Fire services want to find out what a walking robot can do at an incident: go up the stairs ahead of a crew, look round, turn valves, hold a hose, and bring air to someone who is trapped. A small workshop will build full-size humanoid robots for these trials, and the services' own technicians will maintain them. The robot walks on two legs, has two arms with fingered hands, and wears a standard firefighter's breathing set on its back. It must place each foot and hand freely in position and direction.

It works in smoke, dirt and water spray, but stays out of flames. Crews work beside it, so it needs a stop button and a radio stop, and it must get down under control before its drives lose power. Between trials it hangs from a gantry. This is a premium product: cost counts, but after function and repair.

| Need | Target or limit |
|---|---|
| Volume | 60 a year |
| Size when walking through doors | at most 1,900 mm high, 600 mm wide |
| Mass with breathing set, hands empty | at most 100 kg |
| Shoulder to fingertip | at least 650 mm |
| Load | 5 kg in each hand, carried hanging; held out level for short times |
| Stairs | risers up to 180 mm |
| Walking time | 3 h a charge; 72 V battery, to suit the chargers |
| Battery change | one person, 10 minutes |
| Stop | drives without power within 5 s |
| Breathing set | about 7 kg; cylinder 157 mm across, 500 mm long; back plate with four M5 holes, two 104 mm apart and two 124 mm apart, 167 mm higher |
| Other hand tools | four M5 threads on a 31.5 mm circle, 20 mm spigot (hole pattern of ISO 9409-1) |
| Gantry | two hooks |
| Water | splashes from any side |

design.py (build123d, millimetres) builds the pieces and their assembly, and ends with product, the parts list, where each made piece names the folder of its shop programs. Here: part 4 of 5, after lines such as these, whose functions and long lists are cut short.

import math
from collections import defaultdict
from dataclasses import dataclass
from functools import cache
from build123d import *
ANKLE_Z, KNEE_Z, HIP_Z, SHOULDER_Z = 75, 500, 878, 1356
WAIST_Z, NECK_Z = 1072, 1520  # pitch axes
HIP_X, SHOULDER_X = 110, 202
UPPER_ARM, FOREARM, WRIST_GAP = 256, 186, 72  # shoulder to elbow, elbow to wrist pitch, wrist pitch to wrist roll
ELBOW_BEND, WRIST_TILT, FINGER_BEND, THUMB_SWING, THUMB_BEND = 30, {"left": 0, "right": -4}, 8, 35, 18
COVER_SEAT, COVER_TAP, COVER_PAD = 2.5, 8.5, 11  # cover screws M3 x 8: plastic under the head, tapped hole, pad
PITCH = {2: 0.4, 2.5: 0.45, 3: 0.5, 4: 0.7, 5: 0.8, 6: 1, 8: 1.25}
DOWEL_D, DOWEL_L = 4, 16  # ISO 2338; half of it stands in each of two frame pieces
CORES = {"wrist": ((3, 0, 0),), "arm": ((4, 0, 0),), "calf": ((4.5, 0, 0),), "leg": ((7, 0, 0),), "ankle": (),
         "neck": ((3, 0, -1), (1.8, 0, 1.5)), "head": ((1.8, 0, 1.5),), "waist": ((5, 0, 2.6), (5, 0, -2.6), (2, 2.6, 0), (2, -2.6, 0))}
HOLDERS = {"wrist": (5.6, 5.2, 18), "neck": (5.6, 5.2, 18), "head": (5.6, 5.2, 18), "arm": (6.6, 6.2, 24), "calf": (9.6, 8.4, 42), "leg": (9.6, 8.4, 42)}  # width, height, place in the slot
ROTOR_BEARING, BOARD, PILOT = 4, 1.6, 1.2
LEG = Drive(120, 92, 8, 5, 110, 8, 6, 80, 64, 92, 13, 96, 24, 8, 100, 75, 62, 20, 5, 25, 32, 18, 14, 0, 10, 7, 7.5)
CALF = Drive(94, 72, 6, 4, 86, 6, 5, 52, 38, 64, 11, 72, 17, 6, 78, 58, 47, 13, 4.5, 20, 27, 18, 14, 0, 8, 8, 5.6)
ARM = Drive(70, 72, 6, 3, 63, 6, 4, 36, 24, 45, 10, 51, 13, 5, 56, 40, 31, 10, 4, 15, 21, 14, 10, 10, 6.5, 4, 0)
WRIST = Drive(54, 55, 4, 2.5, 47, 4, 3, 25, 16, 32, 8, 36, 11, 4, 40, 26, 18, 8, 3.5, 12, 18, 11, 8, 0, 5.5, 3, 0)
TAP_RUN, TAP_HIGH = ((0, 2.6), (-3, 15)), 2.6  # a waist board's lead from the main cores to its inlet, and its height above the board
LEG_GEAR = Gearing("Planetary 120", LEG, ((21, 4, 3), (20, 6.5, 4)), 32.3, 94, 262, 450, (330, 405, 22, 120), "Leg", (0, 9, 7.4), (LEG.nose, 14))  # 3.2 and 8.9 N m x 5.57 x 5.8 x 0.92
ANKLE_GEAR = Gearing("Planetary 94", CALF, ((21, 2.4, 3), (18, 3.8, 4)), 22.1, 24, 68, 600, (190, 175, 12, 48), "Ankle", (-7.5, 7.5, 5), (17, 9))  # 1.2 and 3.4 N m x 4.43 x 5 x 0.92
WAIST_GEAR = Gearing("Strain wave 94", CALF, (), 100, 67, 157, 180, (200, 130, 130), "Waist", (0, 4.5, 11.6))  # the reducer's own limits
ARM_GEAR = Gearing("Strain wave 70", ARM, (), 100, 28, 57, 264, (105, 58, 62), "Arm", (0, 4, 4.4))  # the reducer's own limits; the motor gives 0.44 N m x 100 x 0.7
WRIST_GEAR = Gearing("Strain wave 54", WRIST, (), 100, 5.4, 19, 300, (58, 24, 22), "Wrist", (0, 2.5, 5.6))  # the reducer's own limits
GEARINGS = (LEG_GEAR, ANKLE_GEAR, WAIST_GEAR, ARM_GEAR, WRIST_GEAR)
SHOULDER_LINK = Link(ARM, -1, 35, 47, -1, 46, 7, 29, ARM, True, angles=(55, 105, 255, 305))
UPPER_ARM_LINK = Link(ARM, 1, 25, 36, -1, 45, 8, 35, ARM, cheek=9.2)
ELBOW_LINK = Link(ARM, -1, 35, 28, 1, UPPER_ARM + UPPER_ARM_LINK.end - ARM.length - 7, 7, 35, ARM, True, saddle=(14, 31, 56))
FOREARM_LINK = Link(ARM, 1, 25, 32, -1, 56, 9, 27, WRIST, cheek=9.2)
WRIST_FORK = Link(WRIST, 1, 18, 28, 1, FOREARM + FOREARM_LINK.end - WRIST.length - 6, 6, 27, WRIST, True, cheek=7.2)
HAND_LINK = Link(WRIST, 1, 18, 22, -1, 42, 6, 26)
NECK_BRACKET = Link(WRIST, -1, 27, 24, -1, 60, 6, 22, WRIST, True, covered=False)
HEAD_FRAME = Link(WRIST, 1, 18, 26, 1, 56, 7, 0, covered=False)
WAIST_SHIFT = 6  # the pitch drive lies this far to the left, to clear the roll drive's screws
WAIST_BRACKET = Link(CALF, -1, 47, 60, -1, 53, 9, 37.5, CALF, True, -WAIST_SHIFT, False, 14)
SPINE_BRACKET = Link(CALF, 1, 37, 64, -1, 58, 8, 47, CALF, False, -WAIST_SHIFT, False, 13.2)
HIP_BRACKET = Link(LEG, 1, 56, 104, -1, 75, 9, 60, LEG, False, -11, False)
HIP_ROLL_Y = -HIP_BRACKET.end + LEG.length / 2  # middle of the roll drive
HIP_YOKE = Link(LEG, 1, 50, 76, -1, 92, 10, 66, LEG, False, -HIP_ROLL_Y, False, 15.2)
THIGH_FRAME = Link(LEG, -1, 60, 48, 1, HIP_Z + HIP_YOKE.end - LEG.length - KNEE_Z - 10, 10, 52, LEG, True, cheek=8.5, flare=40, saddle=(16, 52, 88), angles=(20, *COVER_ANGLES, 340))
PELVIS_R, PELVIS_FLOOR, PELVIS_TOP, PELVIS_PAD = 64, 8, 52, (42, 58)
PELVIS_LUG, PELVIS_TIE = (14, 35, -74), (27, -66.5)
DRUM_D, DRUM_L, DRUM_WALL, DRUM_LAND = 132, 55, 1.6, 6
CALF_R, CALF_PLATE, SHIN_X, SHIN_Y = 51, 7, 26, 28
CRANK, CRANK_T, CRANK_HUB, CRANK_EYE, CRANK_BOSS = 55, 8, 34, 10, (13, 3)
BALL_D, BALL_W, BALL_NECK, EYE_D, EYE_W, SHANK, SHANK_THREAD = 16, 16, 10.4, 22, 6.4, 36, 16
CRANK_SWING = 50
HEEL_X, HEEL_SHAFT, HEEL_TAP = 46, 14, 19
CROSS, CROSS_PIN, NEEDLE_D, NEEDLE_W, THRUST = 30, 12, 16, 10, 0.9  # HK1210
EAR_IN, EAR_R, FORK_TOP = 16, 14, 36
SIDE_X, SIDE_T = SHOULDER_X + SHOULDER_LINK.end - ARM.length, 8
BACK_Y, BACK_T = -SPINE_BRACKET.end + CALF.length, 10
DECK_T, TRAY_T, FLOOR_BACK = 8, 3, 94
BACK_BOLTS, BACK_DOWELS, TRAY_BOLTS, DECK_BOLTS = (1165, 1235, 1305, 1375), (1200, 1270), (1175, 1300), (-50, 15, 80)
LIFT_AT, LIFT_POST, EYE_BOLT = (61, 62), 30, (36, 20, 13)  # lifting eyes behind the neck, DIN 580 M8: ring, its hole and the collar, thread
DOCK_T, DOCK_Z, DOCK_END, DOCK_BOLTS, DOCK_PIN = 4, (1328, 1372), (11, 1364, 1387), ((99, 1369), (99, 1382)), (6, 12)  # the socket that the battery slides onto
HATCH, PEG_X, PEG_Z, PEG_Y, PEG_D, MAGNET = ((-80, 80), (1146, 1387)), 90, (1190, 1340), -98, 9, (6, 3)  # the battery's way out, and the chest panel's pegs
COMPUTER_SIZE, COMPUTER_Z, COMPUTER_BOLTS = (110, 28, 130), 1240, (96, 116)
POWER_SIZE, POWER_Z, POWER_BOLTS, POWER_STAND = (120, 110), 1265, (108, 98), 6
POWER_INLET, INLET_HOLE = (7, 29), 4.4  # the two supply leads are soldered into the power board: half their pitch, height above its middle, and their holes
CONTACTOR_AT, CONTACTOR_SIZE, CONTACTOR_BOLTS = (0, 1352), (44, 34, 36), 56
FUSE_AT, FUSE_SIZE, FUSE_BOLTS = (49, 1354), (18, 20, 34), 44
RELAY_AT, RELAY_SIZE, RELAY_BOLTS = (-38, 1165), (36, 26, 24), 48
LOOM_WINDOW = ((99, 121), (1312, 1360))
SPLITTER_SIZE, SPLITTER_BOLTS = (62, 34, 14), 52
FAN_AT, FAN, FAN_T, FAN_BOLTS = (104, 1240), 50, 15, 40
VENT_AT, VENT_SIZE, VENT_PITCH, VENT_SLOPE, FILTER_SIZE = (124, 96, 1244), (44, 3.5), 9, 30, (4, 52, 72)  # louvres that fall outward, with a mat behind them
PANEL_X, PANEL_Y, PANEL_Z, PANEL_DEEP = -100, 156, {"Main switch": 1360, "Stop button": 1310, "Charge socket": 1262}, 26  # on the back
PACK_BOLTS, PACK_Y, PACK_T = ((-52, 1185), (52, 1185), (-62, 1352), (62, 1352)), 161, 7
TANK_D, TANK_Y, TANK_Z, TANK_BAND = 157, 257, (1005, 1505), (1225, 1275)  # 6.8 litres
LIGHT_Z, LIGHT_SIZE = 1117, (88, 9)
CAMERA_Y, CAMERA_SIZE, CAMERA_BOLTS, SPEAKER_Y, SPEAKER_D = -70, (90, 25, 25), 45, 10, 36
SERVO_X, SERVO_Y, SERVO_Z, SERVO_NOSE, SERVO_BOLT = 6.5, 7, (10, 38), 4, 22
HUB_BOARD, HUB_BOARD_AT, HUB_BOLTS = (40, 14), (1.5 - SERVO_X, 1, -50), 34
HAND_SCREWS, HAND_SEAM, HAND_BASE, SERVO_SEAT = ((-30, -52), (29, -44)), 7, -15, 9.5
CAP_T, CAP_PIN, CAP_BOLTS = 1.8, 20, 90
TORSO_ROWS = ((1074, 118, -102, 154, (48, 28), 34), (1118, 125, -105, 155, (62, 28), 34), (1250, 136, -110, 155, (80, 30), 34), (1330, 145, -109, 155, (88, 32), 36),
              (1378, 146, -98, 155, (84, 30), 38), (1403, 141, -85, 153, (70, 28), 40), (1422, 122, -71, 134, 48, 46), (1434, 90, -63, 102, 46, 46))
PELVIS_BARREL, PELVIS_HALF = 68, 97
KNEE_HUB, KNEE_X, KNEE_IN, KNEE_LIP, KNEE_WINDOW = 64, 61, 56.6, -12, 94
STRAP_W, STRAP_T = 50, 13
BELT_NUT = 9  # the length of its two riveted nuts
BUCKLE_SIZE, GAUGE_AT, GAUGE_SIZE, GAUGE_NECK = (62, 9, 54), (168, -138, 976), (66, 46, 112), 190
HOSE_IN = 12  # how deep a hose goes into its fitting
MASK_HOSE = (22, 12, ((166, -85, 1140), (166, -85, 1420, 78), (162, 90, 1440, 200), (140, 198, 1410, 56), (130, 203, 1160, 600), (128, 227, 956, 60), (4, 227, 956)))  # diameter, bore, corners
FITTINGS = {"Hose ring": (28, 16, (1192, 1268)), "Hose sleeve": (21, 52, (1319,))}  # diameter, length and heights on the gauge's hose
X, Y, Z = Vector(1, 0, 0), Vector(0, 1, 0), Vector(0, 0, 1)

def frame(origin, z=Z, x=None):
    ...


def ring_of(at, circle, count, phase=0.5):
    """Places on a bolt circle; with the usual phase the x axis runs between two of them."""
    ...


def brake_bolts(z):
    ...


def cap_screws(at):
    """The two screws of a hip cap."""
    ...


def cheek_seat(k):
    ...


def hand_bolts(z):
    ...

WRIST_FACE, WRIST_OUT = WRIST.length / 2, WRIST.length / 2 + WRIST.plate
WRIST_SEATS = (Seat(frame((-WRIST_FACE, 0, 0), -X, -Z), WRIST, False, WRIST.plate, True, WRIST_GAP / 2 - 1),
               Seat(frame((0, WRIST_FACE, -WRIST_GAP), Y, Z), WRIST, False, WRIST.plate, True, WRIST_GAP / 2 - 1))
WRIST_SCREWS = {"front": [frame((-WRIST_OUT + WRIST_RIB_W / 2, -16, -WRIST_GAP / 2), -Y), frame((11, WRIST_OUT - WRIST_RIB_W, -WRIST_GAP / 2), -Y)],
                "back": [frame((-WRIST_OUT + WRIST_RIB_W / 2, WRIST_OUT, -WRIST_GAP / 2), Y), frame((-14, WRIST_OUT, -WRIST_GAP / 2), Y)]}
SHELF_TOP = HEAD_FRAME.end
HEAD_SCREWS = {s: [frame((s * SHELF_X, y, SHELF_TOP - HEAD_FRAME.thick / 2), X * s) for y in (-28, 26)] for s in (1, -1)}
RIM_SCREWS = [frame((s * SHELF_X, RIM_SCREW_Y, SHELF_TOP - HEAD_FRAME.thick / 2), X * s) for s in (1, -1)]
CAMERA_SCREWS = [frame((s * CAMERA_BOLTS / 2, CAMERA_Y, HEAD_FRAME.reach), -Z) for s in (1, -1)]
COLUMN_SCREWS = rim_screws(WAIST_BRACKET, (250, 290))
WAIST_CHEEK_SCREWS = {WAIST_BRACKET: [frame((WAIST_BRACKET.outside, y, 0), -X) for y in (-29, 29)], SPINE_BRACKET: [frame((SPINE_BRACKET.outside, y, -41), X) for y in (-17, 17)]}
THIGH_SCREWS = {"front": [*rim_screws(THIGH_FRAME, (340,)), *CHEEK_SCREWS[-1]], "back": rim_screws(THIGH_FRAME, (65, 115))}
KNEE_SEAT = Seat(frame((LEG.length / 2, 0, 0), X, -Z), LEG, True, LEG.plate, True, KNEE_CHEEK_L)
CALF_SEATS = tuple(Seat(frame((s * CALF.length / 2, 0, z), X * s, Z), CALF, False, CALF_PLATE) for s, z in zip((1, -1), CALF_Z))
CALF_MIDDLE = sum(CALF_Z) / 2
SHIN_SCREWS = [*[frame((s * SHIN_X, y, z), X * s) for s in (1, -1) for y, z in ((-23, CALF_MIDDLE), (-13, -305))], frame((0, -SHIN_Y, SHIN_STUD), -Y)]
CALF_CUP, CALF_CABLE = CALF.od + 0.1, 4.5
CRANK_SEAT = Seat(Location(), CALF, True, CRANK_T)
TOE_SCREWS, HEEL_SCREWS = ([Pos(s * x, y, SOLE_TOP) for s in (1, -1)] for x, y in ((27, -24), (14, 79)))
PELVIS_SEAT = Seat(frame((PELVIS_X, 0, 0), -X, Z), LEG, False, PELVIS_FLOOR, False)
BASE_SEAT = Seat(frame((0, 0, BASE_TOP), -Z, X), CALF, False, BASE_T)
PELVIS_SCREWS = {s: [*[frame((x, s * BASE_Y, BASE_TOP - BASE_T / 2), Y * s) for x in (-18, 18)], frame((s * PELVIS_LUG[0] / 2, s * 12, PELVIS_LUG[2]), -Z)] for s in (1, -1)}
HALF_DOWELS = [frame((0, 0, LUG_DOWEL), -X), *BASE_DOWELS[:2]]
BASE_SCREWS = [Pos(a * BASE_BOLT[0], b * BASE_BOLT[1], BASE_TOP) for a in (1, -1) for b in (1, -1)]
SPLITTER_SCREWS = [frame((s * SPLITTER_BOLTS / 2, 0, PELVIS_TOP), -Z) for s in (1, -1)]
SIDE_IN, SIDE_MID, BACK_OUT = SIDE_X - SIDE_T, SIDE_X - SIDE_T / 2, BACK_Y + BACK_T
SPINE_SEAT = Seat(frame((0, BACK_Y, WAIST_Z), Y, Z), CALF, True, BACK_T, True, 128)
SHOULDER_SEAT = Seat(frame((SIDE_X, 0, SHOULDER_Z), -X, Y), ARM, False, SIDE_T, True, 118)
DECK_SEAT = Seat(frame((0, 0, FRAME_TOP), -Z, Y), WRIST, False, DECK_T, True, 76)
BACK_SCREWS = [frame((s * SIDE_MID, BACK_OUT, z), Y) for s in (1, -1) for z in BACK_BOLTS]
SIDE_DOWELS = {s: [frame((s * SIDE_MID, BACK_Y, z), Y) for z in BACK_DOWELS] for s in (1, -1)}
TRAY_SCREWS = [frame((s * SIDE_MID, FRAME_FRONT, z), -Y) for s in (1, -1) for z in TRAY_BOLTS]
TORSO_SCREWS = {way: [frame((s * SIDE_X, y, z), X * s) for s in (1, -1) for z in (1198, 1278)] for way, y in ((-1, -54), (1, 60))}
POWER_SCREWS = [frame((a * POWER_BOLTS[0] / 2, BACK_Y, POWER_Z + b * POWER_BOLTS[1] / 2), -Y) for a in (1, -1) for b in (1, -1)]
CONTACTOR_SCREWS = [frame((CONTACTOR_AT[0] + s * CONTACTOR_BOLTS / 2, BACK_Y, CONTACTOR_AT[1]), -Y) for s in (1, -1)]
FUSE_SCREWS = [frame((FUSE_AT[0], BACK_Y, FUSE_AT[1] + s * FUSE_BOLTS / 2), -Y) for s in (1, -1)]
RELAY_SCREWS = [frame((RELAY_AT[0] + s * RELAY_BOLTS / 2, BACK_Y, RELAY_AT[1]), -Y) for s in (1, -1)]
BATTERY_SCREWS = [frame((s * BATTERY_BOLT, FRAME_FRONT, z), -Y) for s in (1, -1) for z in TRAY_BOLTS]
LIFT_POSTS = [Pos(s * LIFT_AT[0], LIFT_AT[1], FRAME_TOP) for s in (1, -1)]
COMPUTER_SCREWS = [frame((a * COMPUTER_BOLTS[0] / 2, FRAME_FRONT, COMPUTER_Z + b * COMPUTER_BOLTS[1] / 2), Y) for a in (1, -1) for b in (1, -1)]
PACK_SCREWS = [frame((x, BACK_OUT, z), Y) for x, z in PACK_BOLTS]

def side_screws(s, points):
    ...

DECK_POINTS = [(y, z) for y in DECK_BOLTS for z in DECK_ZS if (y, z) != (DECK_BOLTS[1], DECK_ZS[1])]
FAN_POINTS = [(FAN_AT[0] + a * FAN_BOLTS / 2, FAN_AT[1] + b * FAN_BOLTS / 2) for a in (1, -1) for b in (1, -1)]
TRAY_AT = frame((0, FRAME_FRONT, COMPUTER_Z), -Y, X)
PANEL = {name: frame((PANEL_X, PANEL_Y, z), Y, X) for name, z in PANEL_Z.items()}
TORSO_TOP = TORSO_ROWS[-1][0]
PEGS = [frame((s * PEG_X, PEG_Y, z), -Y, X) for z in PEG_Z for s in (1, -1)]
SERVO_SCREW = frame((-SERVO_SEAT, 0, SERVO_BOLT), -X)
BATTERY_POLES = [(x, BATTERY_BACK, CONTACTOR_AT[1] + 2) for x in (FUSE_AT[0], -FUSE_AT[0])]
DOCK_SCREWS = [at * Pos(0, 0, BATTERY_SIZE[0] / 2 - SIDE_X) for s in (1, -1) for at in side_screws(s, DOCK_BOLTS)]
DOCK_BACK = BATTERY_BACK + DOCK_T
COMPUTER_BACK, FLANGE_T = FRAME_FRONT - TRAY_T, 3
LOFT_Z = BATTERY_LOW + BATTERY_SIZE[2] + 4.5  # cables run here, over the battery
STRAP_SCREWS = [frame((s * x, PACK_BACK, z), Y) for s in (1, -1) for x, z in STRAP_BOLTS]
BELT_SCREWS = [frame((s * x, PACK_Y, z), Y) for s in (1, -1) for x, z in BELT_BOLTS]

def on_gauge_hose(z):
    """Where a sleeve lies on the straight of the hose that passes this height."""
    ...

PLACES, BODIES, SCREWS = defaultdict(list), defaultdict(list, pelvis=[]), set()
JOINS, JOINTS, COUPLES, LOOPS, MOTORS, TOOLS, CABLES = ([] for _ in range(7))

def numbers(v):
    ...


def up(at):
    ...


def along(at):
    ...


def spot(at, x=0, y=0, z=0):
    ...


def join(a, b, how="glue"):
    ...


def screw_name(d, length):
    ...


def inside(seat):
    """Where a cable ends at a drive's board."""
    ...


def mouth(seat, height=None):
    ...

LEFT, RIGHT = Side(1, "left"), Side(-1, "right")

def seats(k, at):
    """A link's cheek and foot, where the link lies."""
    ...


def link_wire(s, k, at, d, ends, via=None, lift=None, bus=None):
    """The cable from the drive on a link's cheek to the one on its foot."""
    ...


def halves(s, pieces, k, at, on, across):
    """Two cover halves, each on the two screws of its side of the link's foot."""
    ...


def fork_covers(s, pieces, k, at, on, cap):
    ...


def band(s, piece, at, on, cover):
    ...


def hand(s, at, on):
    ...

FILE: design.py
# ---------------------------------------------------------------- arms
def arm(s):
    """Returns the shoulder pitch drive, which goes on the torso's frame, and the steps for the rest of the arm."""
    top, elbow = Vector(SHOULDER_X, 0, SHOULDER_Z), Vector(SHOULDER_X, 0, SHOULDER_Z - UPPER_ARM)
    at = {SHOULDER_LINK: frame(top, X, -Y), UPPER_ARM_LINK: frame(top, Z, -Y), ELBOW_LINK: Pos(elbow), FOREARM_LINK: Pos(elbow) * Rot(-ELBOW_BEND, 0, 0)}
    at[WRIST_FORK] = wrist = at[FOREARM_LINK] * Pos(0, 0, -FOREARM)
    tilt = WRIST_TILT[s.word]
    at[HAND_LINK] = wrist * Pos(0, 0, -WRIST_GAP) * Rot(0, tilt, 0) * Rot(0, 0, -90)
    on = dict(zip(at, (f"left {b}" for b in ("shoulder", "upper arm", "elbow link", "forearm", "wrist fork", "hand"))))
    names = dict(zip(at, ("Shoulder link", "Upper arm link", "Elbow link", "Forearm link", "Wrist fork", "Hand link")))
    link = {k: s.put(names[k], at[k], on[k]) for k in at}
    cheek, foot = ({k: seats(k, at[k])[i] for k in at} for i in (0, 1))
    pitch_seat, roll_seat = (seat.moved(lambda p: wrist * p) for seat in WRIST_SEATS)
    axis, forward = up(wrist), along(at[HAND_LINK])

    def module(name, g, rear, output, case, out, axis, span, **more):
        return s.drive(f"left {name}", g, rear, output, case, out, f"left {name}", axis, span, **more)[0]

    def on_rear(name, steps, seat, body):
        return [*s.group(f"left {name} drive", steps, -up(seat.at), 110), *s.bolts(seat, body)]

    def holder(k, lift=None):
        return s.holder(cheek[k], link[k], on[k], "arm" if k.drive is ARM else "wrist", lift)

    shoulder = module("shoulder pitch", ARM_GEAR, SHOULDER_SEAT, foot[SHOULDER_LINK], "torso", on[SHOULDER_LINK], -X, [-90, 180])
    roll = module("shoulder roll", ARM_GEAR, cheek[SHOULDER_LINK], cheek[UPPER_ARM_LINK], on[SHOULDER_LINK], on[UPPER_ARM_LINK], -Y, [-10, 150])
    turn = module("upper arm turn", ARM_GEAR, foot[UPPER_ARM_LINK], foot[ELBOW_LINK], on[UPPER_ARM_LINK], on[ELBOW_LINK], Z, [-90, 90])
    bend = module("elbow", ARM_GEAR, cheek[ELBOW_LINK], cheek[FOREARM_LINK], on[ELBOW_LINK], on[FOREARM_LINK], -X, [-ELBOW_BEND, 130 - ELBOW_BEND])
    twist = module("forearm turn", WRIST_GEAR, foot[FOREARM_LINK], foot[WRIST_FORK], on[FOREARM_LINK], on[WRIST_FORK], axis, [-90, 90])
    nod = module("wrist pitch", WRIST_GEAR, pitch_seat, cheek[WRIST_FORK], "left wrist", on[WRIST_FORK], -X, [-60, 60], child_holds_case=True)
    wave = module("wrist roll", WRIST_GEAR, roll_seat, cheek[HAND_LINK], "left wrist", on[HAND_LINK], forward, [tilt - 30, tilt + 30])

    palm_at = at[HAND_LINK] * Pos(0, 0, HAND_LINK.end) * Rot(0, 0, 90)
    with_hand = [*s.group("left hand", hand(s, palm_at, on[HAND_LINK])), s.step(link[HAND_LINK], up(palm_at), 40),
                 *s.screws(screw_name(5, 12), [palm_at * p for p in hand_bolts(HAND_LINK.thick)], on[HAND_LINK])]
    plates, grommet = s.put("Left wrist link", wrist, "left wrist"), s.put("Grommet", at[ELBOW_LINK] * Pos(0, 0, ELBOW_LINK.reach), on[ELBOW_LINK])
    join(grommet, link[ELBOW_LINK])
    wrist_steps = [s.step(plates), *on_rear("wrist pitch", nod, pitch_seat, "left wrist"), *on_rear("wrist roll", wave, roll_seat, "left wrist"), s.holder(pitch_seat, plates, "left wrist", "wrist")]
    for word, way in (("back", -forward), ("front", forward)):
        wrist_steps += s.cover(f"Left wrist {word} cover", wrist, "left wrist", way, WRIST_SCREWS[word])[1]
    wrist_steps += [*s.group("left hand on its link", with_hand, forward, 120), *s.bolts(cheek[HAND_LINK], on[HAND_LINK]), holder(HAND_LINK, 3.6),
                    *fork_covers(s, ("Hand fork front cover", "Hand fork back cover"), HAND_LINK, at[HAND_LINK], on[HAND_LINK], "Wrist")[1]]
    forearm = [s.step(link[FOREARM_LINK]), *on_rear("forearm turn", twist, foot[FOREARM_LINK], on[FOREARM_LINK]), s.step(link[WRIST_FORK], -axis, 60),
               *s.bolts(foot[WRIST_FORK], on[WRIST_FORK]), *s.group("left wrist", wrist_steps, -X), *s.bolts(cheek[WRIST_FORK], on[WRIST_FORK]), holder(WRIST_FORK),
               *fork_covers(s, ("Wrist fork outer cover", "Wrist fork inner cover"), WRIST_FORK, wrist, on[WRIST_FORK], "Wrist")[1]]
    upper = [s.step(link[UPPER_ARM_LINK]), *on_rear("upper arm turn", turn, foot[UPPER_ARM_LINK], on[UPPER_ARM_LINK]), s.step(link[ELBOW_LINK], -Z, 60),
             *s.bolts(foot[ELBOW_LINK], on[ELBOW_LINK]), s.step(grommet, -Z, 20), *on_rear("elbow", bend, cheek[ELBOW_LINK], on[ELBOW_LINK]), holder(ELBOW_LINK),
             *halves(s, ("Left elbow back cover", "Left elbow front cover"), ELBOW_LINK, at[ELBOW_LINK], on[ELBOW_LINK], Y)[1],
             *s.group("left forearm", forearm, X), *s.bolts(cheek[FOREARM_LINK], on[FOREARM_LINK]), holder(FOREARM_LINK),
             *fork_covers(s, ("Left forearm outer cover", "Left forearm inner cover"), FOREARM_LINK, at[FOREARM_LINK], on[FOREARM_LINK], "Elbow")[1]]
    lids = ("Shoulder cover A", "Shoulder cover B")[::s.sign]
    sleeves, sleeve_steps = fork_covers(s, ("Upper arm front cover", "Upper arm back cover"), UPPER_ARM_LINK, at[UPPER_ARM_LINK], on[UPPER_ARM_LINK], "Shoulder")
    steps = [s.step(link[SHOULDER_LINK], X), *s.bolts(foot[SHOULDER_LINK], on[SHOULDER_LINK]), *on_rear("shoulder roll", roll, cheek[SHOULDER_LINK], on[SHOULDER_LINK]),
             holder(SHOULDER_LINK), *halves(s, lids, SHOULDER_LINK, at[SHOULDER_LINK], on[SHOULDER_LINK], Y)[1], *s.group("left arm", upper, -Y, 300), *s.bolts(cheek[UPPER_ARM_LINK], on[UPPER_ARM_LINK]),
             holder(UPPER_ARM_LINK), *sleeve_steps, *band(s, "Arm band", at[UPPER_ARM_LINK], on[UPPER_ARM_LINK], sleeves[0])]

    link_wire(s, SHOULDER_LINK, at[SHOULDER_LINK], 4, [on[SHOULDER_LINK]] * 2 + ["torso"])
    link_wire(s, UPPER_ARM_LINK, at[UPPER_ARM_LINK], 4, [on[SHOULDER_LINK], on[UPPER_ARM_LINK], on[UPPER_ARM_LINK]])
    link_wire(s, ELBOW_LINK, at[ELBOW_LINK], 4, [on[ELBOW_LINK]] * 2 + [on[UPPER_ARM_LINK]], [(ELBOW_LINK.face - ARM.plate / 2, 46), (0, 86)])
    link_wire(s, FOREARM_LINK, at[FOREARM_LINK], 4, [on[ELBOW_LINK], on[FOREARM_LINK], on[FOREARM_LINK]])
    link_wire(s, WRIST_FORK, wrist, 3, ["left wrist", on[WRIST_FORK], on[FOREARM_LINK]])
    a, b, mid = mouth(pitch_seat), mouth(roll_seat), -axis * WRIST_GAP / 2
    s.wire(3, [inside(pitch_seat), a, a + mid, wrist.position + mid, b - mid, b, inside(roll_seat)], ["left wrist"] * 3)
    k, over = HAND_LINK, SERVO_X + 3.1
    s.wire(3, [inside(cheek[k]), mouth(cheek[k], 3.6), spot(at[k], WRIST_FACE + 3.6, 0, -k.reach - 1), spot(palm_at, z=k.thick - 1), spot(palm_at, z=-7), spot(palm_at, over, 0, -26),
               spot(palm_at, over, 0, -44), spot(palm_at, HUB_BOARD_AT[0] + BOARD + 1, 0, -52)], ["left wrist", on[k], on[k]])
    return on_rear("shoulder pitch", shoulder, SHOULDER_SEAT, "torso"), steps


# ---------------------------------------------------------------- legs
def ankle_rod(s, word, crank_at, crank, heel):
    """A rod with its two rod ends, between a crank and the heel shaft."""
    out, top, rod = up(crank_at), spot(crank_at, CRANK, 0, CRANK_T + CRANK_BOSS[1] + BALL_W / 2), f"left {word} rod"
    line = (heel - top).normalized()
    at = frame(top, line, out - line * out.dot(line))
    ends = [at, at * Pos(0, 0, (heel - top).length) * Rot(180, 0, 0)]
    steps = [s.step(s.put(f"{word.title()} ankle rod", at, rod))]
    for end, centre, on in zip(ends, (top, heel), (crank, "left foot")):
        steps += [s.step(s.put("Lock nut", end * Pos(0, 0, SHANK), rod), -up(end), 40), s.step([s.put("Rod end", end, rod), s.put("Rod end ball", frame(centre, out), on)], -up(end), 60)]
    s.hinge(rod, crank, rod, top, line, {"tilt": [-90, 90], "lean": [-90, 90], "turn": [-10, 10]}, "ball")  # it tilts and leans freely, but turns only 10 degrees each way about its own line
    LOOPS.append({"between": [s.name(rod), s.name("left foot")], "type": "ball", "at": s.point(heel), "axis": s.point(out)})
    screws = [step for centre, on in ((top, crank), (heel, "left foot")) for step in s.screws(screw_name(8, 25), [frame(centre + out * BALL_W / 2, out)], on)]
    return [*s.group(rod, steps, out, 60), *screws]


def needle_bearings(s, at, axis, holder, on, washers_from):
    steps = []
    for way in (axis, -axis):
        bearing, washer = s.put("Needle bearing", at * frame(way * EAR_IN, way), on), s.put("Thrust washer", at * frame(way * (EAR_IN - THRUST), way), on)
        join(bearing, holder, "press")
        join(washer, holder)
        steps += [s.step(bearing, way, 80), s.step(washer, washers_from, 50)]
    return steps


def foot(s, at):
    on = "left foot"
    plate, cross, shaft = s.put("Foot frame", at, on), s.put("Ankle cross", at, "left ankle cross"), s.put("Heel shaft", at * frame((0, CRANK, 0), X), on)
    join(shaft, plate)
    steps = [s.step(plate), *needle_bearings(s, at, Y, plate, on, Z)]
    for word, screws in (("Toe", TOE_SCREWS), ("Heel", HEEL_SCREWS)):
        sole = s.put(f"{word} sole", at * Pos(0, 0, -ANKLE_Z), on)
        join(sole, plate)
        steps += [*s.cover(f"{word} cover", at, on, Z, screws, 80)[1], s.step(sole, -Z, 30)]
    steps.append(s.step(cross, Z, 50))
    for way in (Y, -Y):
        pin = s.put("Ankle roll pin", at * frame(way * (CROSS_PIN / 2 + 0.1), way), "left ankle cross")
        join(pin, cross, "press")
        steps.append(s.step(pin, way, 100))
    return cross, [*steps, s.step(shaft, X, 100)]

def leg(s):
    """Returns the hip pitch drive, which goes on the pelvis, and the steps for the rest of the leg."""
    hip, knee, ankle = (Pos(HIP_X, 0, z) for z in (HIP_Z, KNEE_Z, ANKLE_Z))
    at = {HIP_BRACKET: frame(spot(hip, -HIP_BRACKET.offset), -Y, X), HIP_YOKE: frame(spot(hip, y=HIP_ROLL_Y), Z, Y), THIGH_FRAME: knee}
    on = dict(zip(at, ("left hip bracket", "left hip yoke", "left thigh")))
    link = {k: s.put(name, at[k], on[k]) for k, name in zip(at, ("Hip bracket", "Hip yoke", "Thigh frame"))}
    cheek, base = ({k: seats(k, at[k])[i] for k in at} for i in (0, 1))
    pelvis_seat, knee_seat = PELVIS_SEAT.moved(lambda p: Pos(0, 0, HIP_Z) * p), KNEE_SEAT.moved(lambda p: knee * p)

    def module(name, rear, output, case, out, axis, span, cores=None):
        steps, parts = s.drive(f"left {name}", LEG_GEAR, rear, output, case, out, f"left {name}", axis, span, cores=cores)
        return [*s.group(f"left {name} drive", steps, -up(rear.at), 130), *s.bolts(rear, case)], parts

    pitch, pitch_parts = module("hip pitch", pelvis_seat, cheek[HIP_BRACKET], "pelvis", on[HIP_BRACKET], -X, [-90, 90])
    roll, _ = module("hip roll", base[HIP_BRACKET], cheek[HIP_YOKE], on[HIP_BRACKET], on[HIP_YOKE], -Y, [-20, 45])
    yaw, _ = module("hip yaw", base[HIP_YOKE], base[THIGH_FRAME], on[HIP_YOKE], "left thigh", Z, [-50, 60])
    bend, _ = module("knee", cheek[THIGH_FRAME], knee_seat, "left thigh", "left shin", X, [0, 135], "calf")
    drum = s.put("Hip drum", frame((PELVIS_HALF + 1 + DRUM_L, 0, HIP_Z), X), "pelvis")
    join(drum, pitch_parts["ring"])

    s.hinge("left ankle pitch", "left shin", "left ankle cross", ankle.position, X, [-45, 40])
    s.hinge("left ankle roll", "left ankle cross", "left foot", ankle.position, Y, [-20, 20])
    frame_copy = s.put("Shin frame", knee, "left shin")
    shin, rods = [s.step(frame_copy), *needle_bearings(s, ankle, X, frame_copy, "left shin", -Z)], []
    pair = {"rated": 2 * ANKLE_GEAR.rated, "peak": 2 * ANKLE_GEAR.peak}  # both drives work on either axis, through cranks and rods; each axis is listed with one of them
    lever = HEEL_X / CRANK
    ratings = ({"joint": s.name("left ankle pitch"), "with": s.name("left ankle roll"), **pair},
               {"joint": s.name("left ankle roll"), "with": s.name("left ankle pitch"), **{k: round(v * lever) for k, v in pair.items()}})
    calf = [seat.moved(lambda p: knee * p) for seat in CALF_SEATS]
    for word, seat, rating in zip(("upper", "lower"), calf, ratings):
        out, crank = -up(seat.at), f"left {word} crank"
        crank_at = frame(seat.at.position + out * CALF.length, out, Y)
        output = CRANK_SEAT.moved(lambda p: crank_at * p)
        steps, _ = s.drive(crank, ANKLE_GEAR, seat, output, "left shin", crank, crank, X, [-CRANK_SWING, CRANK_SWING], rated=rating)
        shin += [*s.group(f"{crank} drive", steps, out, 110), *s.bolts(seat, "left shin"), s.step(s.put("Crank", crank_at, crank), out, 40), *s.bolts(output, crank)]
        rods += ankle_rod(s, word, crank_at, crank, spot(ankle, out.X * HEEL_X, CRANK))
    cross, foot_steps = foot(s, ankle)
    pin = s.put("Ankle pitch pin", ankle * frame((-SHIN_X, 0, 0), X), "left ankle cross")
    join(pin, cross, "press")
    shield, shield_steps = s.cover("Left shin cover", knee, "left shin", -Y, SHIN_SCREWS, 160)
    shin += [*s.group("left foot", foot_steps, -Z, 60), s.step(pin, X, 80), *rods, *shield_steps, *band(s, "Shin band", knee, "left shin", shield)]

    front, front_steps = s.cover("Left thigh cover", knee, "left thigh", -Y, THIGH_SCREWS["front"], 160)
    caps = [s.put("Knee cap", knee * frame(X * way * KNEE_X, X * way), "left thigh") for way in (1, -1)]
    for cap in caps:
        join(cap, front)

    def hip_cap(seat, body):
        face = seat.at * Pos(0, 0, seat.thick)
        return [s.step(s.put("Hip cap", face, body), up(face), 12), *s.screws("Cover screw", cap_screws(face * Pos(0, 0, CAP_T)), body, 12)]

    def holder(k, lift=None):
        return s.holder(cheek[k], link[k], on[k], "leg", lift)

    whole = [s.step(link[HIP_YOKE]), *yaw, *hip_cap(base[HIP_YOKE], on[HIP_YOKE]), s.step(link[THIGH_FRAME], -Z, 60), *s.bolts(base[THIGH_FRAME], "left thigh"), *bend, holder(THIGH_FRAME),
             *s.group("left shin", shin, X), *s.bolts(knee_seat, "left shin"), s.holder(knee_seat, frame_copy, "left shin", "calf"),
             *front_steps, *s.cover("Left thigh back cover", knee, "left thigh", Y, THIGH_SCREWS["back"])[1],
             s.step(caps[0], X, 30), s.step(caps[1], -X, 30), *band(s, "Thigh band", knee, "left thigh", front)]
    steps = [s.step(drum, X, 100), *s.group("left hip bracket", [s.step(link[HIP_BRACKET]), *roll], X, 160), *s.bolts(cheek[HIP_BRACKET], on[HIP_BRACKET]),
             holder(HIP_BRACKET, 4.5), *hip_cap(cheek[HIP_BRACKET], on[HIP_BRACKET]),
             *s.group("left leg", whole, Y, 400), *s.bolts(cheek[HIP_YOKE], on[HIP_YOKE]), holder(HIP_YOKE), *hip_cap(cheek[HIP_YOKE], on[HIP_YOKE])]

    link_wire(s, HIP_BRACKET, at[HIP_BRACKET], 7, ["pelvis", on[HIP_BRACKET], on[HIP_BRACKET]], lift=4.5)
    link_wire(s, HIP_YOKE, at[HIP_YOKE], 7, [on[HIP_BRACKET], on[HIP_YOKE], on[HIP_YOKE]])
    link_wire(s, THIGH_FRAME, knee, 7, ["left thigh", "left thigh", on[HIP_YOKE]], [(THIGH_FRAME.face - THIGH_FRAME.plate / 2, 132), (0, 158)])
    x, apart = CALF.length / 2 + CALF_PLATE / 2, Z * (CALF_CABLE / 2 + 0.3)
    start = [inside(knee_seat) - X * BOARD + Z * (LEG.tube - CALF_CABLE - 2.4) / 2, inside(knee_seat) + X * 30]  # it leaves the board at the wall of the wide tube
    s.wire(CALF_CABLE, [*start, mouth(knee_seat), spot(knee, LEG.length / 2 + 5, 0, -61), spot(knee, x, 0, -81), mouth(calf[0]) + apart, inside(calf[0]) + apart], ["left thigh", "left shin", "left shin"])
    s.wire(CALF_CABLE, [inside(calf[0]) - apart, mouth(calf[0]) - apart, spot(knee, x, 0, CALF_MIDDLE), spot(knee, -x, 0, CALF_MIDDLE), mouth(calf[1]) + apart, inside(calf[1]) + apart], ["left shin"] * 3)
    s.wire(7, [(19, 0, HIP_Z + PELVIS_TOP - SPLITTER_SIZE[2]), (19, 0, HIP_Z), inside(pelvis_seat)], ["pelvis"] * 3)
    return pitch, steps


# ---------------------------------------------------------------- pelvis and waist
def waist(hip_drives):
    s, hips, at = LEFT, Pos(0, 0, HIP_Z), {WAIST_BRACKET: Pos(WAIST_SHIFT, 0, WAIST_Z), SPINE_BRACKET: frame((WAIST_SHIFT, 0, WAIST_Z), -Y, X)}
    cheek, base = ({k: seats(k, at[k])[i] for k in at} for i in (0, 1))
    base_seat, order = BASE_SEAT.moved(lambda p: hips * p), []
    for side, steps, turn in zip((LEFT, RIGHT), hip_drives, (0, 180)):
        cup = s.put("Pelvis half", hips * Rot(0, 0, turn), "pelvis")
        dowels = s.dowels([hips * Rot(0, 0, turn) * p for p in HALF_DOWELS[bool(turn):]], cup, "pelvis")
        order += side.group("left half of the pelvis", [s.step(cup), *dowels, *steps], X if turn else None)
    order += s.screws(screw_name(6, 25), [hips * Rot(0, 0, turn) * frame((PELVIS_LUG[0], -PELVIS_TIE[0], PELVIS_TIE[1]), X) for turn in (0, 180)], "pelvis")

    def module(name, rear, output, case, out, axis, span):
        over = rear.at * Pos(0, 0, BOARD + TAP_HIGH - CALF.length - CALF.board)
        s.wire(3, [spot(over, *p) for p in TAP_RUN], [case] * 3)
        return [*s.group(f"{name} drive", s.drive(name, WAIST_GEAR, rear, output, case, out, name, axis, span)[0], -up(rear.at), 110), *s.bolts(rear, case)]

    plate = [s.step(s.put("Waist base", hips, "pelvis")), *module("waist yaw", base_seat, base[WAIST_BRACKET], "pelvis", "waist", Z, [-90, 90]),
             s.step(s.put("Bus splitter", hips * frame((0, 0, PELVIS_TOP), -Z, X), "pelvis"), -Z, 40),
             *s.screws(screw_name(3, 20), [hips * p * Pos(0, 0, SPLITTER_SIZE[2]) for p in SPLITTER_SCREWS], "pelvis")]
    order += [*s.group("waist base", plate, Z), *s.screws(screw_name(5, 16), [hips * p for p in BASE_SCREWS], "pelvis")]
    for word, way in (("front", -1), ("back", 1)):
        order += s.cover(f"Pelvis {word} cover", hips, "pelvis", Y * way, PELVIS_SCREWS[way], 160)[1]
    order += [s.step(s.put("Waist bracket", at[WAIST_BRACKET], "waist"), Z), *s.bolts(base[WAIST_BRACKET], "waist"),
              *module("waist pitch", cheek[WAIST_BRACKET], cheek[SPINE_BRACKET], "waist", "spine", X, [-10, 60])]
    spine = [s.step(s.put("Spine bracket", at[SPINE_BRACKET], "spine")), *module("waist roll", base[SPINE_BRACKET], SPINE_SEAT, "spine", "torso", Y, [-20, 20])]
    order += [*s.group("spine", spine, X), *s.bolts(cheek[SPINE_BRACKET], "spine"), *s.cover("Waist column", at[WAIST_BRACKET], "waist", -Y, COLUMN_SCREWS)[1]]
    for k, piece, on in ((WAIST_BRACKET, "Waist cheek", "waist"), (SPINE_BRACKET, "Spine cheek", "spine")):
        order += s.cover(piece, at[k], on, X * k.side, WAIST_CHEEK_SCREWS[k], 60)[1]
    k, edge, y = WAIST_BRACKET, POWER_Z - POWER_SIZE[1] / 2, BACK_Y - POWER_STAND - BOARD - 3.7
    s.wire(5, [inside(base_seat), (0, 0, HIP_Z + PELVIS_TOP)], ["pelvis"] * 3, bus=Y)
    link_wire(s, k, at[k], 5, ["waist", "waist", "pelvis"], [(k.face - 6, -57), (k.offset, -57)], 6, Y)
    link_wire(s, SPINE_BRACKET, at[SPINE_BRACKET], 5, ["waist", "spine", "spine"], bus=Z)
    s.wire(5, [(0, y, edge + 6), (0, y, edge - 12), (0, BACK_Y + 5, edge - 42), mouth(SPINE_SEAT), inside(SPINE_SEAT)], ["torso", "torso", "spine"], bus=X)
    return order


# ---------------------------------------------------------------- neck and head
def head():
    """Returns the neck yaw drive, which goes on the top deck, and the steps for the neck and the head."""
    s, at = LEFT, Pos(0, 0, NECK_Z)
    (cheek, base), output = seats(NECK_BRACKET, at), cheek_seat(HEAD_FRAME).moved(lambda p: at * p)

    def module(name, rear, seat, case, out, axis, span):
        return [*s.group(f"{name} drive", s.drive(name, WRIST_GEAR, rear, seat, case, out, name, axis, span, cores=out)[0], -up(rear.at), 90), *s.bolts(rear, case)]

    yaw = module("neck yaw", DECK_SEAT, base, "torso", "neck", Z, [-60, 60])
    bracket = s.put("Neck bracket", at, "neck")
    neck = [s.step(bracket, Z), *s.bolts(base, "neck"), *module("neck pitch", cheek, output, "neck", "head", X, [-30, 30]), s.holder(cheek, bracket, "neck", "neck", 3.6)]
    shelf, speaker = s.put("Head frame", at, "head"), s.put("Speaker", at * Pos(0, SPEAKER_Y, SHELF_TOP), "head")
    join(speaker, shelf)
    fitted = [s.step(shelf), s.step([s.put("Stereo camera", at * Pos(0, CAMERA_Y, SHELF_TOP), "head"), speaker], Z, 40), *s.screws(screw_name(3, 12), [at * p for p in CAMERA_SCREWS], "head")]
    steps = [*s.group("head frame", fitted, X, 100), *s.bolts(output, "head"), s.holder(output, shelf, "head", "head", 3.6)]
    rim, rim_steps = s.cover("Visor rim", at, "head", -Y, RIM_SCREWS)
    visor = s.put("Visor", at, "head")
    join(rim, visor)
    steps += [*rim_steps, s.step(visor, -Y)]
    for word, way in (("Left", 1), ("Right", -1)):
        steps += s.cover(f"{word} head shell", at, "head", X * way, HEAD_SCREWS[way])[1]
    x, eye, back = WRIST_FACE + 3.6, SHELF_TOP + 12, CAMERA_Y + CAMERA_SIZE[1] / 2
    (supply, _, behind), (coax, _, before) = CORES["neck"]
    bracket_way, front = [spot(at, 0, 0, -50), spot(at, -x, 0, -38), spot(at, -x)], COMPUTER_BACK - 10
    s.wire(supply, [p - Y * behind for p in (inside(base), *bracket_way, inside(cheek))], ["torso", "neck", "neck"])
    way = [p - Y * before for p in (Z * LOFT_Z, *bracket_way, spot(at, x), spot(at, x, 0, 42), spot(at, 0, 0, 42))]
    s.wire(coax, [(0, front, COMPUTER_Z + COMPUTER_SIZE[2] / 2), (0, front, LOFT_Z), *way, *[spot(at, 0, *p) for p in ((-32, 42), (-32, eye), (back, eye))]], ["torso"] * 3 + ["neck"] * 3 + ["head"] * 6)
    s.leads([spot(at, 8, back, eye), spot(at, 8, SPEAKER_Y - 6, eye)], ["head"] * 3, Z)
    return yaw, neck, steps


# ---------------------------------------------------------------- torso
def torso(shoulder_drives, neck_drive):
    s, on, here = LEFT, "torso", Location()
    board_top, back = BACK_Y - POWER_STAND - BOARD, s.put("Back plate", here, on)
    units = [s.put(name, frame((x, BACK_Y, z), -Y, way), on) for name, (x, z), way in (("Contactor", CONTACTOR_AT, X), ("Main fuse", FUSE_AT, Z), ("Stop relay", RELAY_AT, X))]
    steps = [s.step(back), *s.screws("Standoff", POWER_SCREWS, on), s.step(s.put("Power board", frame((0, BACK_Y - POWER_STAND, POWER_Z), -Y, X), on), -Y, 40),
             *s.screws(screw_name(3, 6), [p * Pos(0, 0, POWER_STAND + BOARD) for p in POWER_SCREWS], on), s.step(units, -Y, 60),
             *s.screws(screw_name(4, 10), [p * Pos(0, 0, FLANGE_T) for p in CONTACTOR_SCREWS + FUSE_SCREWS + RELAY_SCREWS], on)]
    for side, drive in zip((LEFT, RIGHT), shoulder_drives):
        wall = s.put(side.name("Left side plate"), here, on)
        plate = [s.step(wall), *s.dowels(SIDE_DOWELS[side.sign], wall, on), *drive, side.step(side.put("Fan", side_screws(1, [FAN_AT])[0], on), X, 40),
                 *side.screws(screw_name(3, 20), [p * Pos(0, 0, FAN_T) for p in side_screws(1, FAN_POINTS)], on)]
        steps += [*side.group("left side of the torso", plate, -Y, 240), *side.screws(screw_name(4, 20), BACK_SCREWS[:len(BACK_BOLTS)], on)]
        x, zs = SIDE_MID, LOOM_WINDOW[1]
        side.wire(4, [(44, board_top, 1300), (44, 112, 1300), (x, 112, 1330), (x, 112, SHOULDER_Z), mouth(SHOULDER_SEAT), inside(SHOULDER_SEAT)], [on] * 3)
        side.leads([(SIDE_X + 8, 103, FAN_AT[1] + FAN / 2), (SIDE_X + 8, 103, zs[0] + 5), (28, 103, zs[0] + 5), (28, board_top, zs[0])], [on] * 3, (Y + Z - X * side.sign) * 0.8)
    deck = [s.step(s.put("Upper deck", here, on)), *neck_drive, *s.screws("Lifting post", LIFT_POSTS, on)]
    steps += [s.step([s.put("Lower deck", here, on), s.put("Battery dock", here, on)], -Y, 200), *s.group("upper deck", deck, Z, 100)]
    for side in (LEFT, RIGHT):
        steps += side.screws(screw_name(4, 16), side_screws(1, DECK_POINTS + list(DOCK_BOLTS)), on)
    tray = [s.step(s.put("Computer tray", TRAY_AT, on)), s.step(s.put("Computer", here, on), -Y, 40), *s.screws(screw_name(4, 8), COMPUTER_SCREWS, on),
            s.step(s.put("Battery", here, on), Y, 40), *s.screws(screw_name(4, 10), [p * Pos(0, 0, TRAY_T) for p in BATTERY_SCREWS], on)]
    steps += [*s.group("battery and computer", tray, -Y, 200), *s.screws(screw_name(4, 10), [p * Pos(0, 0, TRAY_T) for p in TRAY_SCREWS], on)]
    z, aside = BATTERY_POLES[0][2], -Y * CORES["neck"][0][2]
    inlet_x, inlet_z = POWER_INLET[0], POWER_Z + POWER_INLET[1]
    s.wire(5, [(FUSE_AT[0], DOCK_BACK, z), (FUSE_AT[0], BACK_Y - FUSE_SIZE[2], z)], [on] * 3, "red rubber")
    s.wire(5, [(FUSE_AT[0] - FUSE_SIZE[1] / 2, 120, z), (CONTACTOR_SIZE[0] / 2, 120, z)], [on] * 3, "red rubber")
    s.wire(1.5, [(FUSE_AT[0] - 4, 124, FUSE_AT[1] - FUSE_SIZE[0] / 2), (FUSE_AT[0] - 9, 124, 1310), (FUSE_AT[0] - 9, board_top, 1310)], [on] * 3, "red rubber")  # standby supply
    s.wire(5, [(12, 108, CONTACTOR_AT[1] - CONTACTOR_SIZE[1] / 2), (inlet_x, 108, inlet_z), (inlet_x, board_top, inlet_z)], [on] * 3, "red rubber")
    s.leads([(-17.5, 122, CONTACTOR_AT[1] - CONTACTOR_SIZE[1] / 2), (-17.5, 122, 1313), (-17.5, board_top, 1313)], [on] * 3, X * -1.8, 1.5)
    s.wire(5, [(-FUSE_AT[0], DOCK_BACK, z), (-FUSE_AT[0], 113.7, z), (-inlet_x, 113.7, inlet_z), (-inlet_x, board_top, inlet_z)], [on] * 3)
    s.wire(3, [(-30, board_top, 1284), (-30, 99, 1284), (-30, 99, LOFT_Z), (0, 70, LOFT_Z), Z * LOFT_Z + aside, inside(DECK_SEAT) + aside], [on] * 3)
    s.wire(3, [(-24, 119, RELAY_AT[1] + RELAY_SIZE[1] / 2), (-17, 119, 1222), (-17, board_top, 1222)], [on] * 3)
    s.wire(4, [(22, board_top, 1280), (22, 100, 1280), (22, 100, LOFT_Z), (22, COMPUTER_BACK - 10, LOFT_Z), (22, COMPUTER_BACK - 10, COMPUTER_Z + COMPUTER_SIZE[2] / 2)], [on] * 3)
    switch, stop, socket = PANEL_Z.values()
    s.leads([(PANEL_X, PANEL_Y - PANEL_DEEP, switch), (PANEL_X, 105, switch), (-86, 105, 1346), (-58, 105, 1346), (-58, DOCK_BACK, 1346)], [on] * 3, Z + X * 0.8, 1)
    s.leads([(PANEL_X, PANEL_Y - PANEL_DEEP, socket), (PANEL_X, 95, socket), (PANEL_X, 95, 1335), (-86, 104, 1335), (-58, 104, 1335), (-58, DOCK_BACK, 1335)], [on] * 3, Z - X * 1.2, 2)
    s.leads([(PANEL_X, PANEL_Y - 44, stop), (PANEL_X, 103, stop), (-86, 103, 1324), (-40.5, 103, 1324), (-40.5, board_top, 1312)], [on] * 3, Z - X * 1.8, 1.5)
    s.leads([(20, TORSO_ROWS[1][2], LIGHT_Z), (20, COMPUTER_BACK - 14, LIGHT_Z), (20, COMPUTER_BACK - 14, COMPUTER_Z - COMPUTER_SIZE[2] / 2)], [on] * 3, X)
    return [*s.group("torso frame", steps, Y, 300), *s.bolts(SPINE_SEAT, on)]


def torso_covers():
    s, on, here = LEFT, "torso", Location()
    chest, chest_steps = s.cover("Chest shell", here, on, -Y, TORSO_SCREWS[-1], 160)
    back = s.put("Back shell", here, on)
    units = [s.step(back), s.step([s.put(name, at, on) for name, at in PANEL.items()], Y, 70), s.step([s.put("Ring nut", at, on) for at in PANEL.values()], -Y, 60)]
    panel, light, shroud = s.put("Chest panel", here, on), s.put("Status light", here, on), s.put("Neck shroud", Pos(0, 0, TORSO_TOP), on)
    join(light, chest)
    for side in (LEFT, RIGHT):
        mat = side.put("Filter mat", Pos(VENT_AT) * Pos(-FILTER_SIZE[0] / 2, 0, 0), on)
        join(mat, back)
        units.append(side.step(mat, -X, 20))
    fixed, lifted = ([s.put("Magnet", at * Pos(0, 0, z), on) for at in PEGS] for z in (-MAGNET[1], 0))
    for a, b in zip(fixed, lifted):
        join(a, chest)
        join(b, panel)
        join(a, b, "magnet")
    return [s.step(shroud, Z), *chest_steps, *s.group("back shell", units, Y), *s.screws("Cover screw", [p * Pos(0, 0, COVER_SEAT) for p in TORSO_SCREWS[1]], on),
            *s.screws("Lifting eye", [p * Pos(0, 0, LIFT_POST) for p in LIFT_POSTS], on), s.step(fixed, -Y, 30), *s.group("chest panel", [s.step(panel), s.step(lifted, Y, 20)], -Y), s.step(light, -Y)]


def breathing_set():
    s, on, here, gauge = LEFT, "torso", Location(), Pos(GAUGE_AT)
    c = {k: s.put(k, here, on) for k in ("Pack plate", "Air cylinder", "Cylinder valve", "Cylinder band", "Belt", "Hip pad", "Buckle", "Left strap", "Right strap", "Mask hose", "Gauge hose")}
    c |= {k: s.put(k, gauge, on) for k in ("Gauge", "Gauge display", "Gauge key")}
    sleeves = [s.put(k, on_gauge_hose(z), on) for k, (_, _, heights) in FITTINGS.items() for z in heights]
    for a, b, how in (("Cylinder band", "Air cylinder", "tie"), ("Cylinder band", "Pack plate", "tie"), ("Mask hose", "Cylinder valve", "crimp"), ("Gauge hose", "Cylinder valve", "crimp")):
        join(c[a], c[b], how)  # the band is drawn tight by a cam buckle, and the hoses' crimped ends are screwed in

    def threaded(*copies):
        return [{"put": [copy], "in_place": "threaded"} for copy in copies]

    return [s.step(c["Pack plate"], Y, 60), *s.screws(screw_name(5, 22), [p * Pos(0, 0, PACK_Y - BACK_OUT + 1) for p in PACK_SCREWS], on),
            *threaded(c["Belt"], c["Hip pad"], c["Left strap"], c["Right strap"]), s.step(c["Buckle"], -Y, 30),
            *s.screws(screw_name(5, 16), [p * Pos(0, 0, PACK_T) for p in BELT_SCREWS], on), *s.screws(screw_name(5, 20), [p * Pos(0, 0, STRAP_T) for p in STRAP_SCREWS], on),
            *s.group("air cylinder", [s.step(c["Air cylinder"]), s.step(c["Cylinder valve"], -Z, 60)], Y), *threaded(c["Cylinder band"], c["Mask hose"], c["Gauge hose"], sleeves[2]),
            s.step(sleeves[1], -Z, 140), s.step(sleeves[0], -Z, 60),
            s.step(s.put("Demand valve", Pos(MASK_HOSE[2][0]), on), -Z, HOSE_IN + 1), s.step([c["Gauge"], c["Gauge display"], c["Gauge key"]], -Z, HOSE_IN + 1)]


def lay_out():
    arms, legs, (neck_drive, neck, skull) = [arm(s) for s in (LEFT, RIGHT)], [leg(s) for s in (LEFT, RIGHT)], head()
    return [*waist([drive for drive, _ in legs]), *legs[0][1], *legs[1][1], *torso([drive for drive, _ in arms], neck_drive), *arms[0][1], *arms[1][1],
            *neck, *torso_covers(), *skull, *breathing_set()]


# ================================================================ the list of pieces
RED, DARK, GREY, SILVER, BLACK, YELLOW = "#d8282c paint", "#333436 paint", "#8c8a88 paint", "#b4b6b8 paint", "#1d1d1f plastic", "#f2c21c plastic"
FRAME_ALLOY, STRONG_ALLOY, STEEL = "aluminium 6061-T6", "aluminium 7075-T6", "alloy steel 42CrMo4"


def made(names, material, finish):
    return {n: {"folder": n.lower().replace(" ", "_"), "material": material, "finish": finish} for n in names.split(", ")}


def both(names):
    return ", ".join(f"{side} {n}" for n in names.split(", ") for side in ("Left", "Right"))


def bought(name, grams, finish="steel", material="steel", **more):
    return {"bought": name, "grams": grams, "finish": finish, "material": material, **more}


def threads(places, d, depth, male=False, pitch=None):
    return [{"male": male, "d": d, "pitch": pitch or PITCH[d], "from": numbers(at.position), "to": numbers(spot(at, z=-depth))} for at in places]


def drive_pieces(d, finish, motor, bearing, grams):
    """grams: stator, rotor, output bearing's inner and outer ring, rotor bearing."""
    rollers_name = f"crossed roller bearing {d.spigot - 3:g} x {d.od} x {d.bearing}, with mounting holes and lip seal"
    motor_name, ball_name = f"frameless motor {d.stator} x {d.stack}, 72 V, {motor}, with thermistor", f"ball bearing {bearing} C3, {d.journal} x {d.seat} x {ROTOR_BEARING}"
    washer_name = f"wave spring washer for bearing {bearing}, {d.seat - 0.3:g} x {d.seat - 2.4:g} x {d.wave_t:g}, free height {d.wave_free:g}, 10 N"
    return {**made(f"Housing {d.od}, End shield {d.od}", FRAME_ALLOY, finish), **made(f"Cable tube {d.od}", FRAME_ALLOY, "aluminium"), **made(f"Driver board {d.od}", "FR4", "green plastic"),
            f"Stator {d.od}": bought(motor_name, grams[0], "copper"), f"Rotor {d.od}": bought(motor_name, grams[1]),
            f"Output bearing inner ring {d.od}": bought(rollers_name, grams[2]), f"Output bearing outer ring {d.od}": bought(rollers_name, grams[3], "blackened steel"),
            f"Lip seal {d.od}": bought(rollers_name, 2, "black rubber", "rubber NBR"),
            **{f"Rotor bearing {d.od} {k} ring": bought(ball_name, grams[4] / 2) for k in ("inner", "outer")},
            f"Wave washer {d.od}": bought(washer_name, round(d.seat * d.wave_t / 40, 2), "bright steel", "spring steel", flexible=True),
            f"Code disc {d.od}": bought(f"reflective absolute encoder disc {d.tail:g} x {d.disc_d:g} on its hub", round(d.disc_d / 16, 1), "aluminium", "aluminium"),
            f"Output magnet ring {d.od}": bought(f"encoder magnet ring {d.tube:g} x {d.magnet_d:g}, N42SH, two poles across its diameter", round(d.magnet_d / 11, 1), "nickel steel", "NdFeB")}


def reducer_pieces(g):
    d = g.drive
    name = f"{'two-stage planetary' if g.planetary else 'strain wave'} reducer set {d.od} x {d.reducer}, {g.ratio}:1, hollow" + (f", first sun on a knurled {g.shank[0]} mm shank" if g.planetary else "")
    holes = threads(ring_of(Pos(0, 0, -d.bearing), d.out_circle, d.out_bolts), d.out_bolt, d.carrier)
    return {f"{g.name} ring": bought(name, g.grams[0], "blackened steel"), f"{g.name} output": bought(name, g.grams[1], threads=holes),
            **{f"{g.name} {k}": bought(name, grams) for k, grams in zip(("input", "carrier"), g.grams[2:])},
            **made(g.shaft, STRONG_ALLOY, "aluminium"), **made(f"{g.use} drive lid", "rubber", "black rubber")}


def sizes_of(cores):
    return " and ".join(f"{size:g}" for size, _, _ in CORES[cores]) + " mm cable" if CORES[cores] else "an empty tube"


def placed(name, piece):
    return [at * piece for at in PLACES[name]]

def list_pieces():
    servo_name, rod_end, gauge = "worm gear finger servo 13 x 14, 24 V, 1.2 N m, with encoder and bus driver", "female rod end M8, wide angle", "air gauge and distress alarm with its hose"
    belt, lung, brake = "padded aramid waist belt 45 mm with buckle", "lung demand valve with its hose", "spring-applied friction brake 45 x 10, 24 V 3 W, 0.5 N m"
    panel_thread = threads([Location()], 22, 14, True, 1.5)
    return {
        **drive_pieces(LEG, "#3a3b3d aluminium", "3.2 N m", 6705, (590, 190, 290, 290, 7)), **drive_pieces(CALF, "#3a3b3d aluminium", "1.2 N m", 6704, (280, 90, 185, 215, 5)),
        **drive_pieces(ARM, "#3a3b3d aluminium", "0.44 N m", 6702, (115, 35, 85, 115, 4)), **drive_pieces(WRIST, "#3a3b3d aluminium", "0.12 N m", 6701, (45, 15, 35, 60, 3)),
        **{k: v for g in GEARINGS for k, v in reducer_pieces(g).items()},
        "Brake body": bought(brake, 75, threads=threads(brake_bolts(ARM.back), 2.5, 5)), "Brake disc": bought(brake, 10),  # it slips at 50 N m at the joint, under the reducer's peak
        **made("Pelvis half, Waist base, Hip bracket, Foot frame, Crank", STRONG_ALLOY, "#3a3b3d aluminium"), **made("Hip yoke", STRONG_ALLOY, "#939496 aluminium"),
        **made("Thigh frame, Shin frame, Waist bracket, Spine bracket, Back plate, Neck bracket, Head frame", STRONG_ALLOY, "aluminium"),
        **made(f"Shoulder link, Upper arm link, Elbow link, Forearm link, Wrist fork, {both('wrist link')}, Hand link", STRONG_ALLOY, "aluminium"),
        **made(f"{both('side plate')}, Lower deck, Upper deck", FRAME_ALLOY, "aluminium"),
        **made("Shoulder cap, Elbow cap, Wrist cap", FRAME_ALLOY, "#47484a aluminium"), **made("Knee cap, Hip cap", FRAME_ALLOY, "#707173 aluminium"),
        **made("Hip drum", FRAME_ALLOY, "#939496 aluminium"), **made("Computer tray", "aluminium 5052-H32", "aluminium"),
        **made("Upper ankle rod, Lower ankle rod, Ankle cross, Heel shaft", STEEL, "blackened steel"), **made("Finger link", "stainless spring steel 301", "stainless steel"),
        **made("Toe sole, Heel sole", "rubber", "black rubber"), **made("Visor", "PC", "#242527 plastic"), **made("Power board, Hand board", "FR4", "green plastic"),
        **made(both("head shell, elbow back cover, elbow front cover, forearm outer cover, forearm inner cover, wrist back cover, wrist front cover, thigh cover, thigh back cover, shin cover"), "PA12", RED),
        **made("Chest panel, Back shell, Waist column, Pelvis front cover, Pelvis back cover, Shoulder cover A, Shoulder cover B, Upper arm front cover, Upper arm back cover", "PA12", RED),
        **made("Wrist fork outer cover, Wrist fork inner cover, Hand fork front cover, Hand fork back cover, Toe cover, Heel cover", "PA12", RED),
        **made("Chest shell, Visor rim, Neck shroud", "PA12", DARK), **made("Waist cheek, Spine cheek", "PA12", SILVER),
        **made(both("palm, hand lid, phalanx, fingertip") + ", Thumb carrier", "PA12", GREY),
        **{f"{k} band": bought("self-adhesive reflective tape", 3, YELLOW, "fabric", flexible=True) for k in ("Arm", "Thigh", "Shin")},
        "Finger servo case": bought(servo_name, 26, "aluminium", "aluminium", threads=threads([SERVO_SCREW * Pos(0, 0, SERVO_X - SERVO_SEAT)], 2, 5)), "Finger servo output": bought(servo_name, 2),
        "Servo horn": bought("servo horn 16 mm on a 3 mm square shaft, hardened", 2), "Finger pin": {"bought": "ISO2338 2x16"}, "Link pin": {"bought": "ISO2338 2x10"},
        **{f"Cable holder {k}": bought(f"slit square grommet for {sizes_of(k)}", 0.3, "black rubber", "rubber EPDM") for k in HOLDERS},
        **{f"Tube seal {k}": bought(f"sealing insert for {sizes_of(k)}", 0.3, "black rubber", "rubber EPDM") for k in CORES},
        "Grommet": bought("slit round grommet 24 mm for 4 mm cable", 2.5, "black rubber", "rubber EPDM"),
        "Battery": bought("lithium battery pack 19S 72 V 30 Ah in an aluminium case, with protection board, thermistors and a blind-mate plug", 9000, BLACK, "aluminium", threads=threads(BATTERY_SCREWS, 4, 10)),
        "Battery dock": bought("blind-mate battery socket 80 V 100 A, with two floating power pins and four small contacts", 70, BLACK, "PA6-GF30", threads=threads(DOCK_SCREWS, 4, 10)),
        "Stop relay": bought("safety relay 24 V with radio stop receiver, one contact at once and one delayed by 3 s", 45, YELLOW, "PA6"),
        "Filter mat": bought("water-repellent filter mat 52 x 72 x 4", 2, BLACK, "felt"), "Magnet": {"bought": "MAGNET 6x3"}, "Dowel": {"bought": f"ISO2338 {DOWEL_D}x{DOWEL_L}"},
        "Lifting eye": bought("eye bolt DIN 580 M8, 140 kg", 50, "blackened steel", threads=threads([Location()], 8, EYE_BOLT[2], True)),
        "Lifting post": bought("male-female hexagon standoff M8 x 30 + 8", 32, threads=threads([Location()], 8, DECK_T, True) + threads([Pos(0, 0, LIFT_POST)], 8, EYE_BOLT[2] + 3)),
        "Computer": bought("robot computer 24 V 35 W with inertial sensor, radio, five CAN FD ports, and camera and light ports with a 24 V input of their own", 480, "#3a3b3d aluminium", "aluminium", threads=threads([at * Pos(0, 0, -TRAY_T) for at in COMPUTER_SCREWS], 4, 8)),
        "Contactor": bought("DC contactor 100 A, coil 24 V, with precharge", 150, BLACK, "PA6"), "Main fuse": bought("fuse holder 80 V with two ways, 60 A slow and 5 A", 30, BLACK, "PA6"),
        "Bus splitter": bought("power and fieldbus distributor 72 V 60 A, with a self-resetting 30 A breaker for each leg", 45, BLACK, "PA6"), "Fan": bought("axial fan 50 x 50 x 15, 24 V 1.5 W", 25, BLACK, "PBT-GF30"),
        "Stop button": bought("short-body emergency stop switch, 22 mm hole, two NC contacts, 24 V", 50, "red plastic", "PA6", threads=panel_thread),
        "Main switch": bought("rotary switch, 22 mm hole, 80 V 1 A", 25, BLACK, "PA6", threads=panel_thread),
        "Charge socket": bought("charge socket with cap, 22 mm hole, 80 V 10 A", 25, BLACK, "PA6", threads=panel_thread),
        "Ring nut": bought("ring nut M22 x 1.5", 4, BLACK, "PA6", threads=threads([Pos(0, 0, -4)], 22, 5, pitch=1.5)),
        "Status light": bought("LED light bar 88 x 9, 24 V 1 W", 6, "white plastic", "PC"), "Speaker": bought("speaker 36 mm, 4 ohm 3 W", 22, BLACK),
        "Stereo camera": bought("stereo depth camera 90 x 25 x 25, GMSL2, 12 V 6 W over its coax, with microphone and audio output", 75, "aluminium", "aluminium", threads=threads([frame((s * CAMERA_BOLTS / 2, 0, 0), -Z) for s in (1, -1)], 3, 6)),
        "Pack plate": bought("breathing set back plate", 700, BLACK, "PA6-GF30", threads=threads(STRAP_SCREWS, 5, PACK_T)), "Cylinder band": bought("cylinder band 50 mm", 90, BLACK, "fabric"),
        "Air cylinder": bought("carbon composite air cylinder 6.8 l, 300 bar", 3900, "#2b2c2e paint", "carbon composite", threads=threads([frame((0, TANK_Y, TANK_Z[0]), -Z)], 18, 22, pitch=1.5)),
        "Cylinder valve": bought("cylinder valve M18 x 1.5 with pressure reducer", 750, BLACK, "brass", threads=threads([frame((0, TANK_Y, TANK_Z[0]), -Z)], 18, 20, True, 1.5)),
        **{f"{side} strap": bought(f"padded aramid shoulder strap, {side.lower()}", 230, "#2a2a2c plastic", "fabric") for side in ("Left", "Right")},
        "Belt": bought(belt, 170, "#2a2a2c plastic", "fabric", threads=threads(BELT_SCREWS, 5, BELT_NUT)), "Hip pad": bought(belt, 160, BLACK, "fabric"), "Buckle": bought(belt, 70, "#77787a aluminium", "aluminium"),
        "Gauge": bought(gauge, 420, "#38393b plastic", "PA6"), "Gauge display": bought(gauge, 5, "#77736a plastic", "PC"), "Gauge key": bought(gauge, 3, YELLOW, "PC"),
        "Gauge hose": bought(gauge, 260, "black rubber", "rubber"), "Hose ring": bought(gauge, 7, YELLOW, "rubber"), "Hose sleeve": bought(gauge, 7, "#d9dadc plastic", "rubber"),
        "Mask hose": bought(lung, 300, "black rubber", "rubber"), "Demand valve": bought(lung, 120, BLACK, "PA6"),
        "Rod end": bought(rod_end, 26, threads=threads([Pos(0, 0, SHANK)], 8, SHANK_THREAD)), "Rod end ball": bought(rod_end, 12), "Lock nut": {"bought": "ISO4035 M8"},
        "Needle bearing": bought("drawn cup needle bearing HK1210, 12 x 16 x 10", 5), "Thrust washer": bought("sintered bronze thrust washer 12 x 19", 1, "bronze", "sintered bronze"),
        "Ankle pitch pin": bought("hardened dowel pin ISO 8734 12 x 52", 46), "Ankle roll pin": bought("hardened dowel pin ISO 8734 12 x 20", 18),
        "Insert M3": {"bought": "INSERT M3x6"}, "Insert M5": {"bought": "INSERT M5x8"}, "Tapping screw": {"bought": "TAPPING 2.2x6.5"},
        "Standoff": bought("male-female hexagon standoff M3 x 6 + 6", 1, "brass", "brass", threads=threads([Location()], 3, 6, True) + threads([Pos(0, 0, POWER_STAND)], 3, 5)),
        "Cover screw": {"bought": "ISO7380 M3x8", "finish": "blackened steel"},
        **{f"Screw M{d:g}x{length}": {"bought": f"ISO4762 M{d:g}x{length}", "finish": "blackened steel"} for d, length in sorted(SCREWS)}}
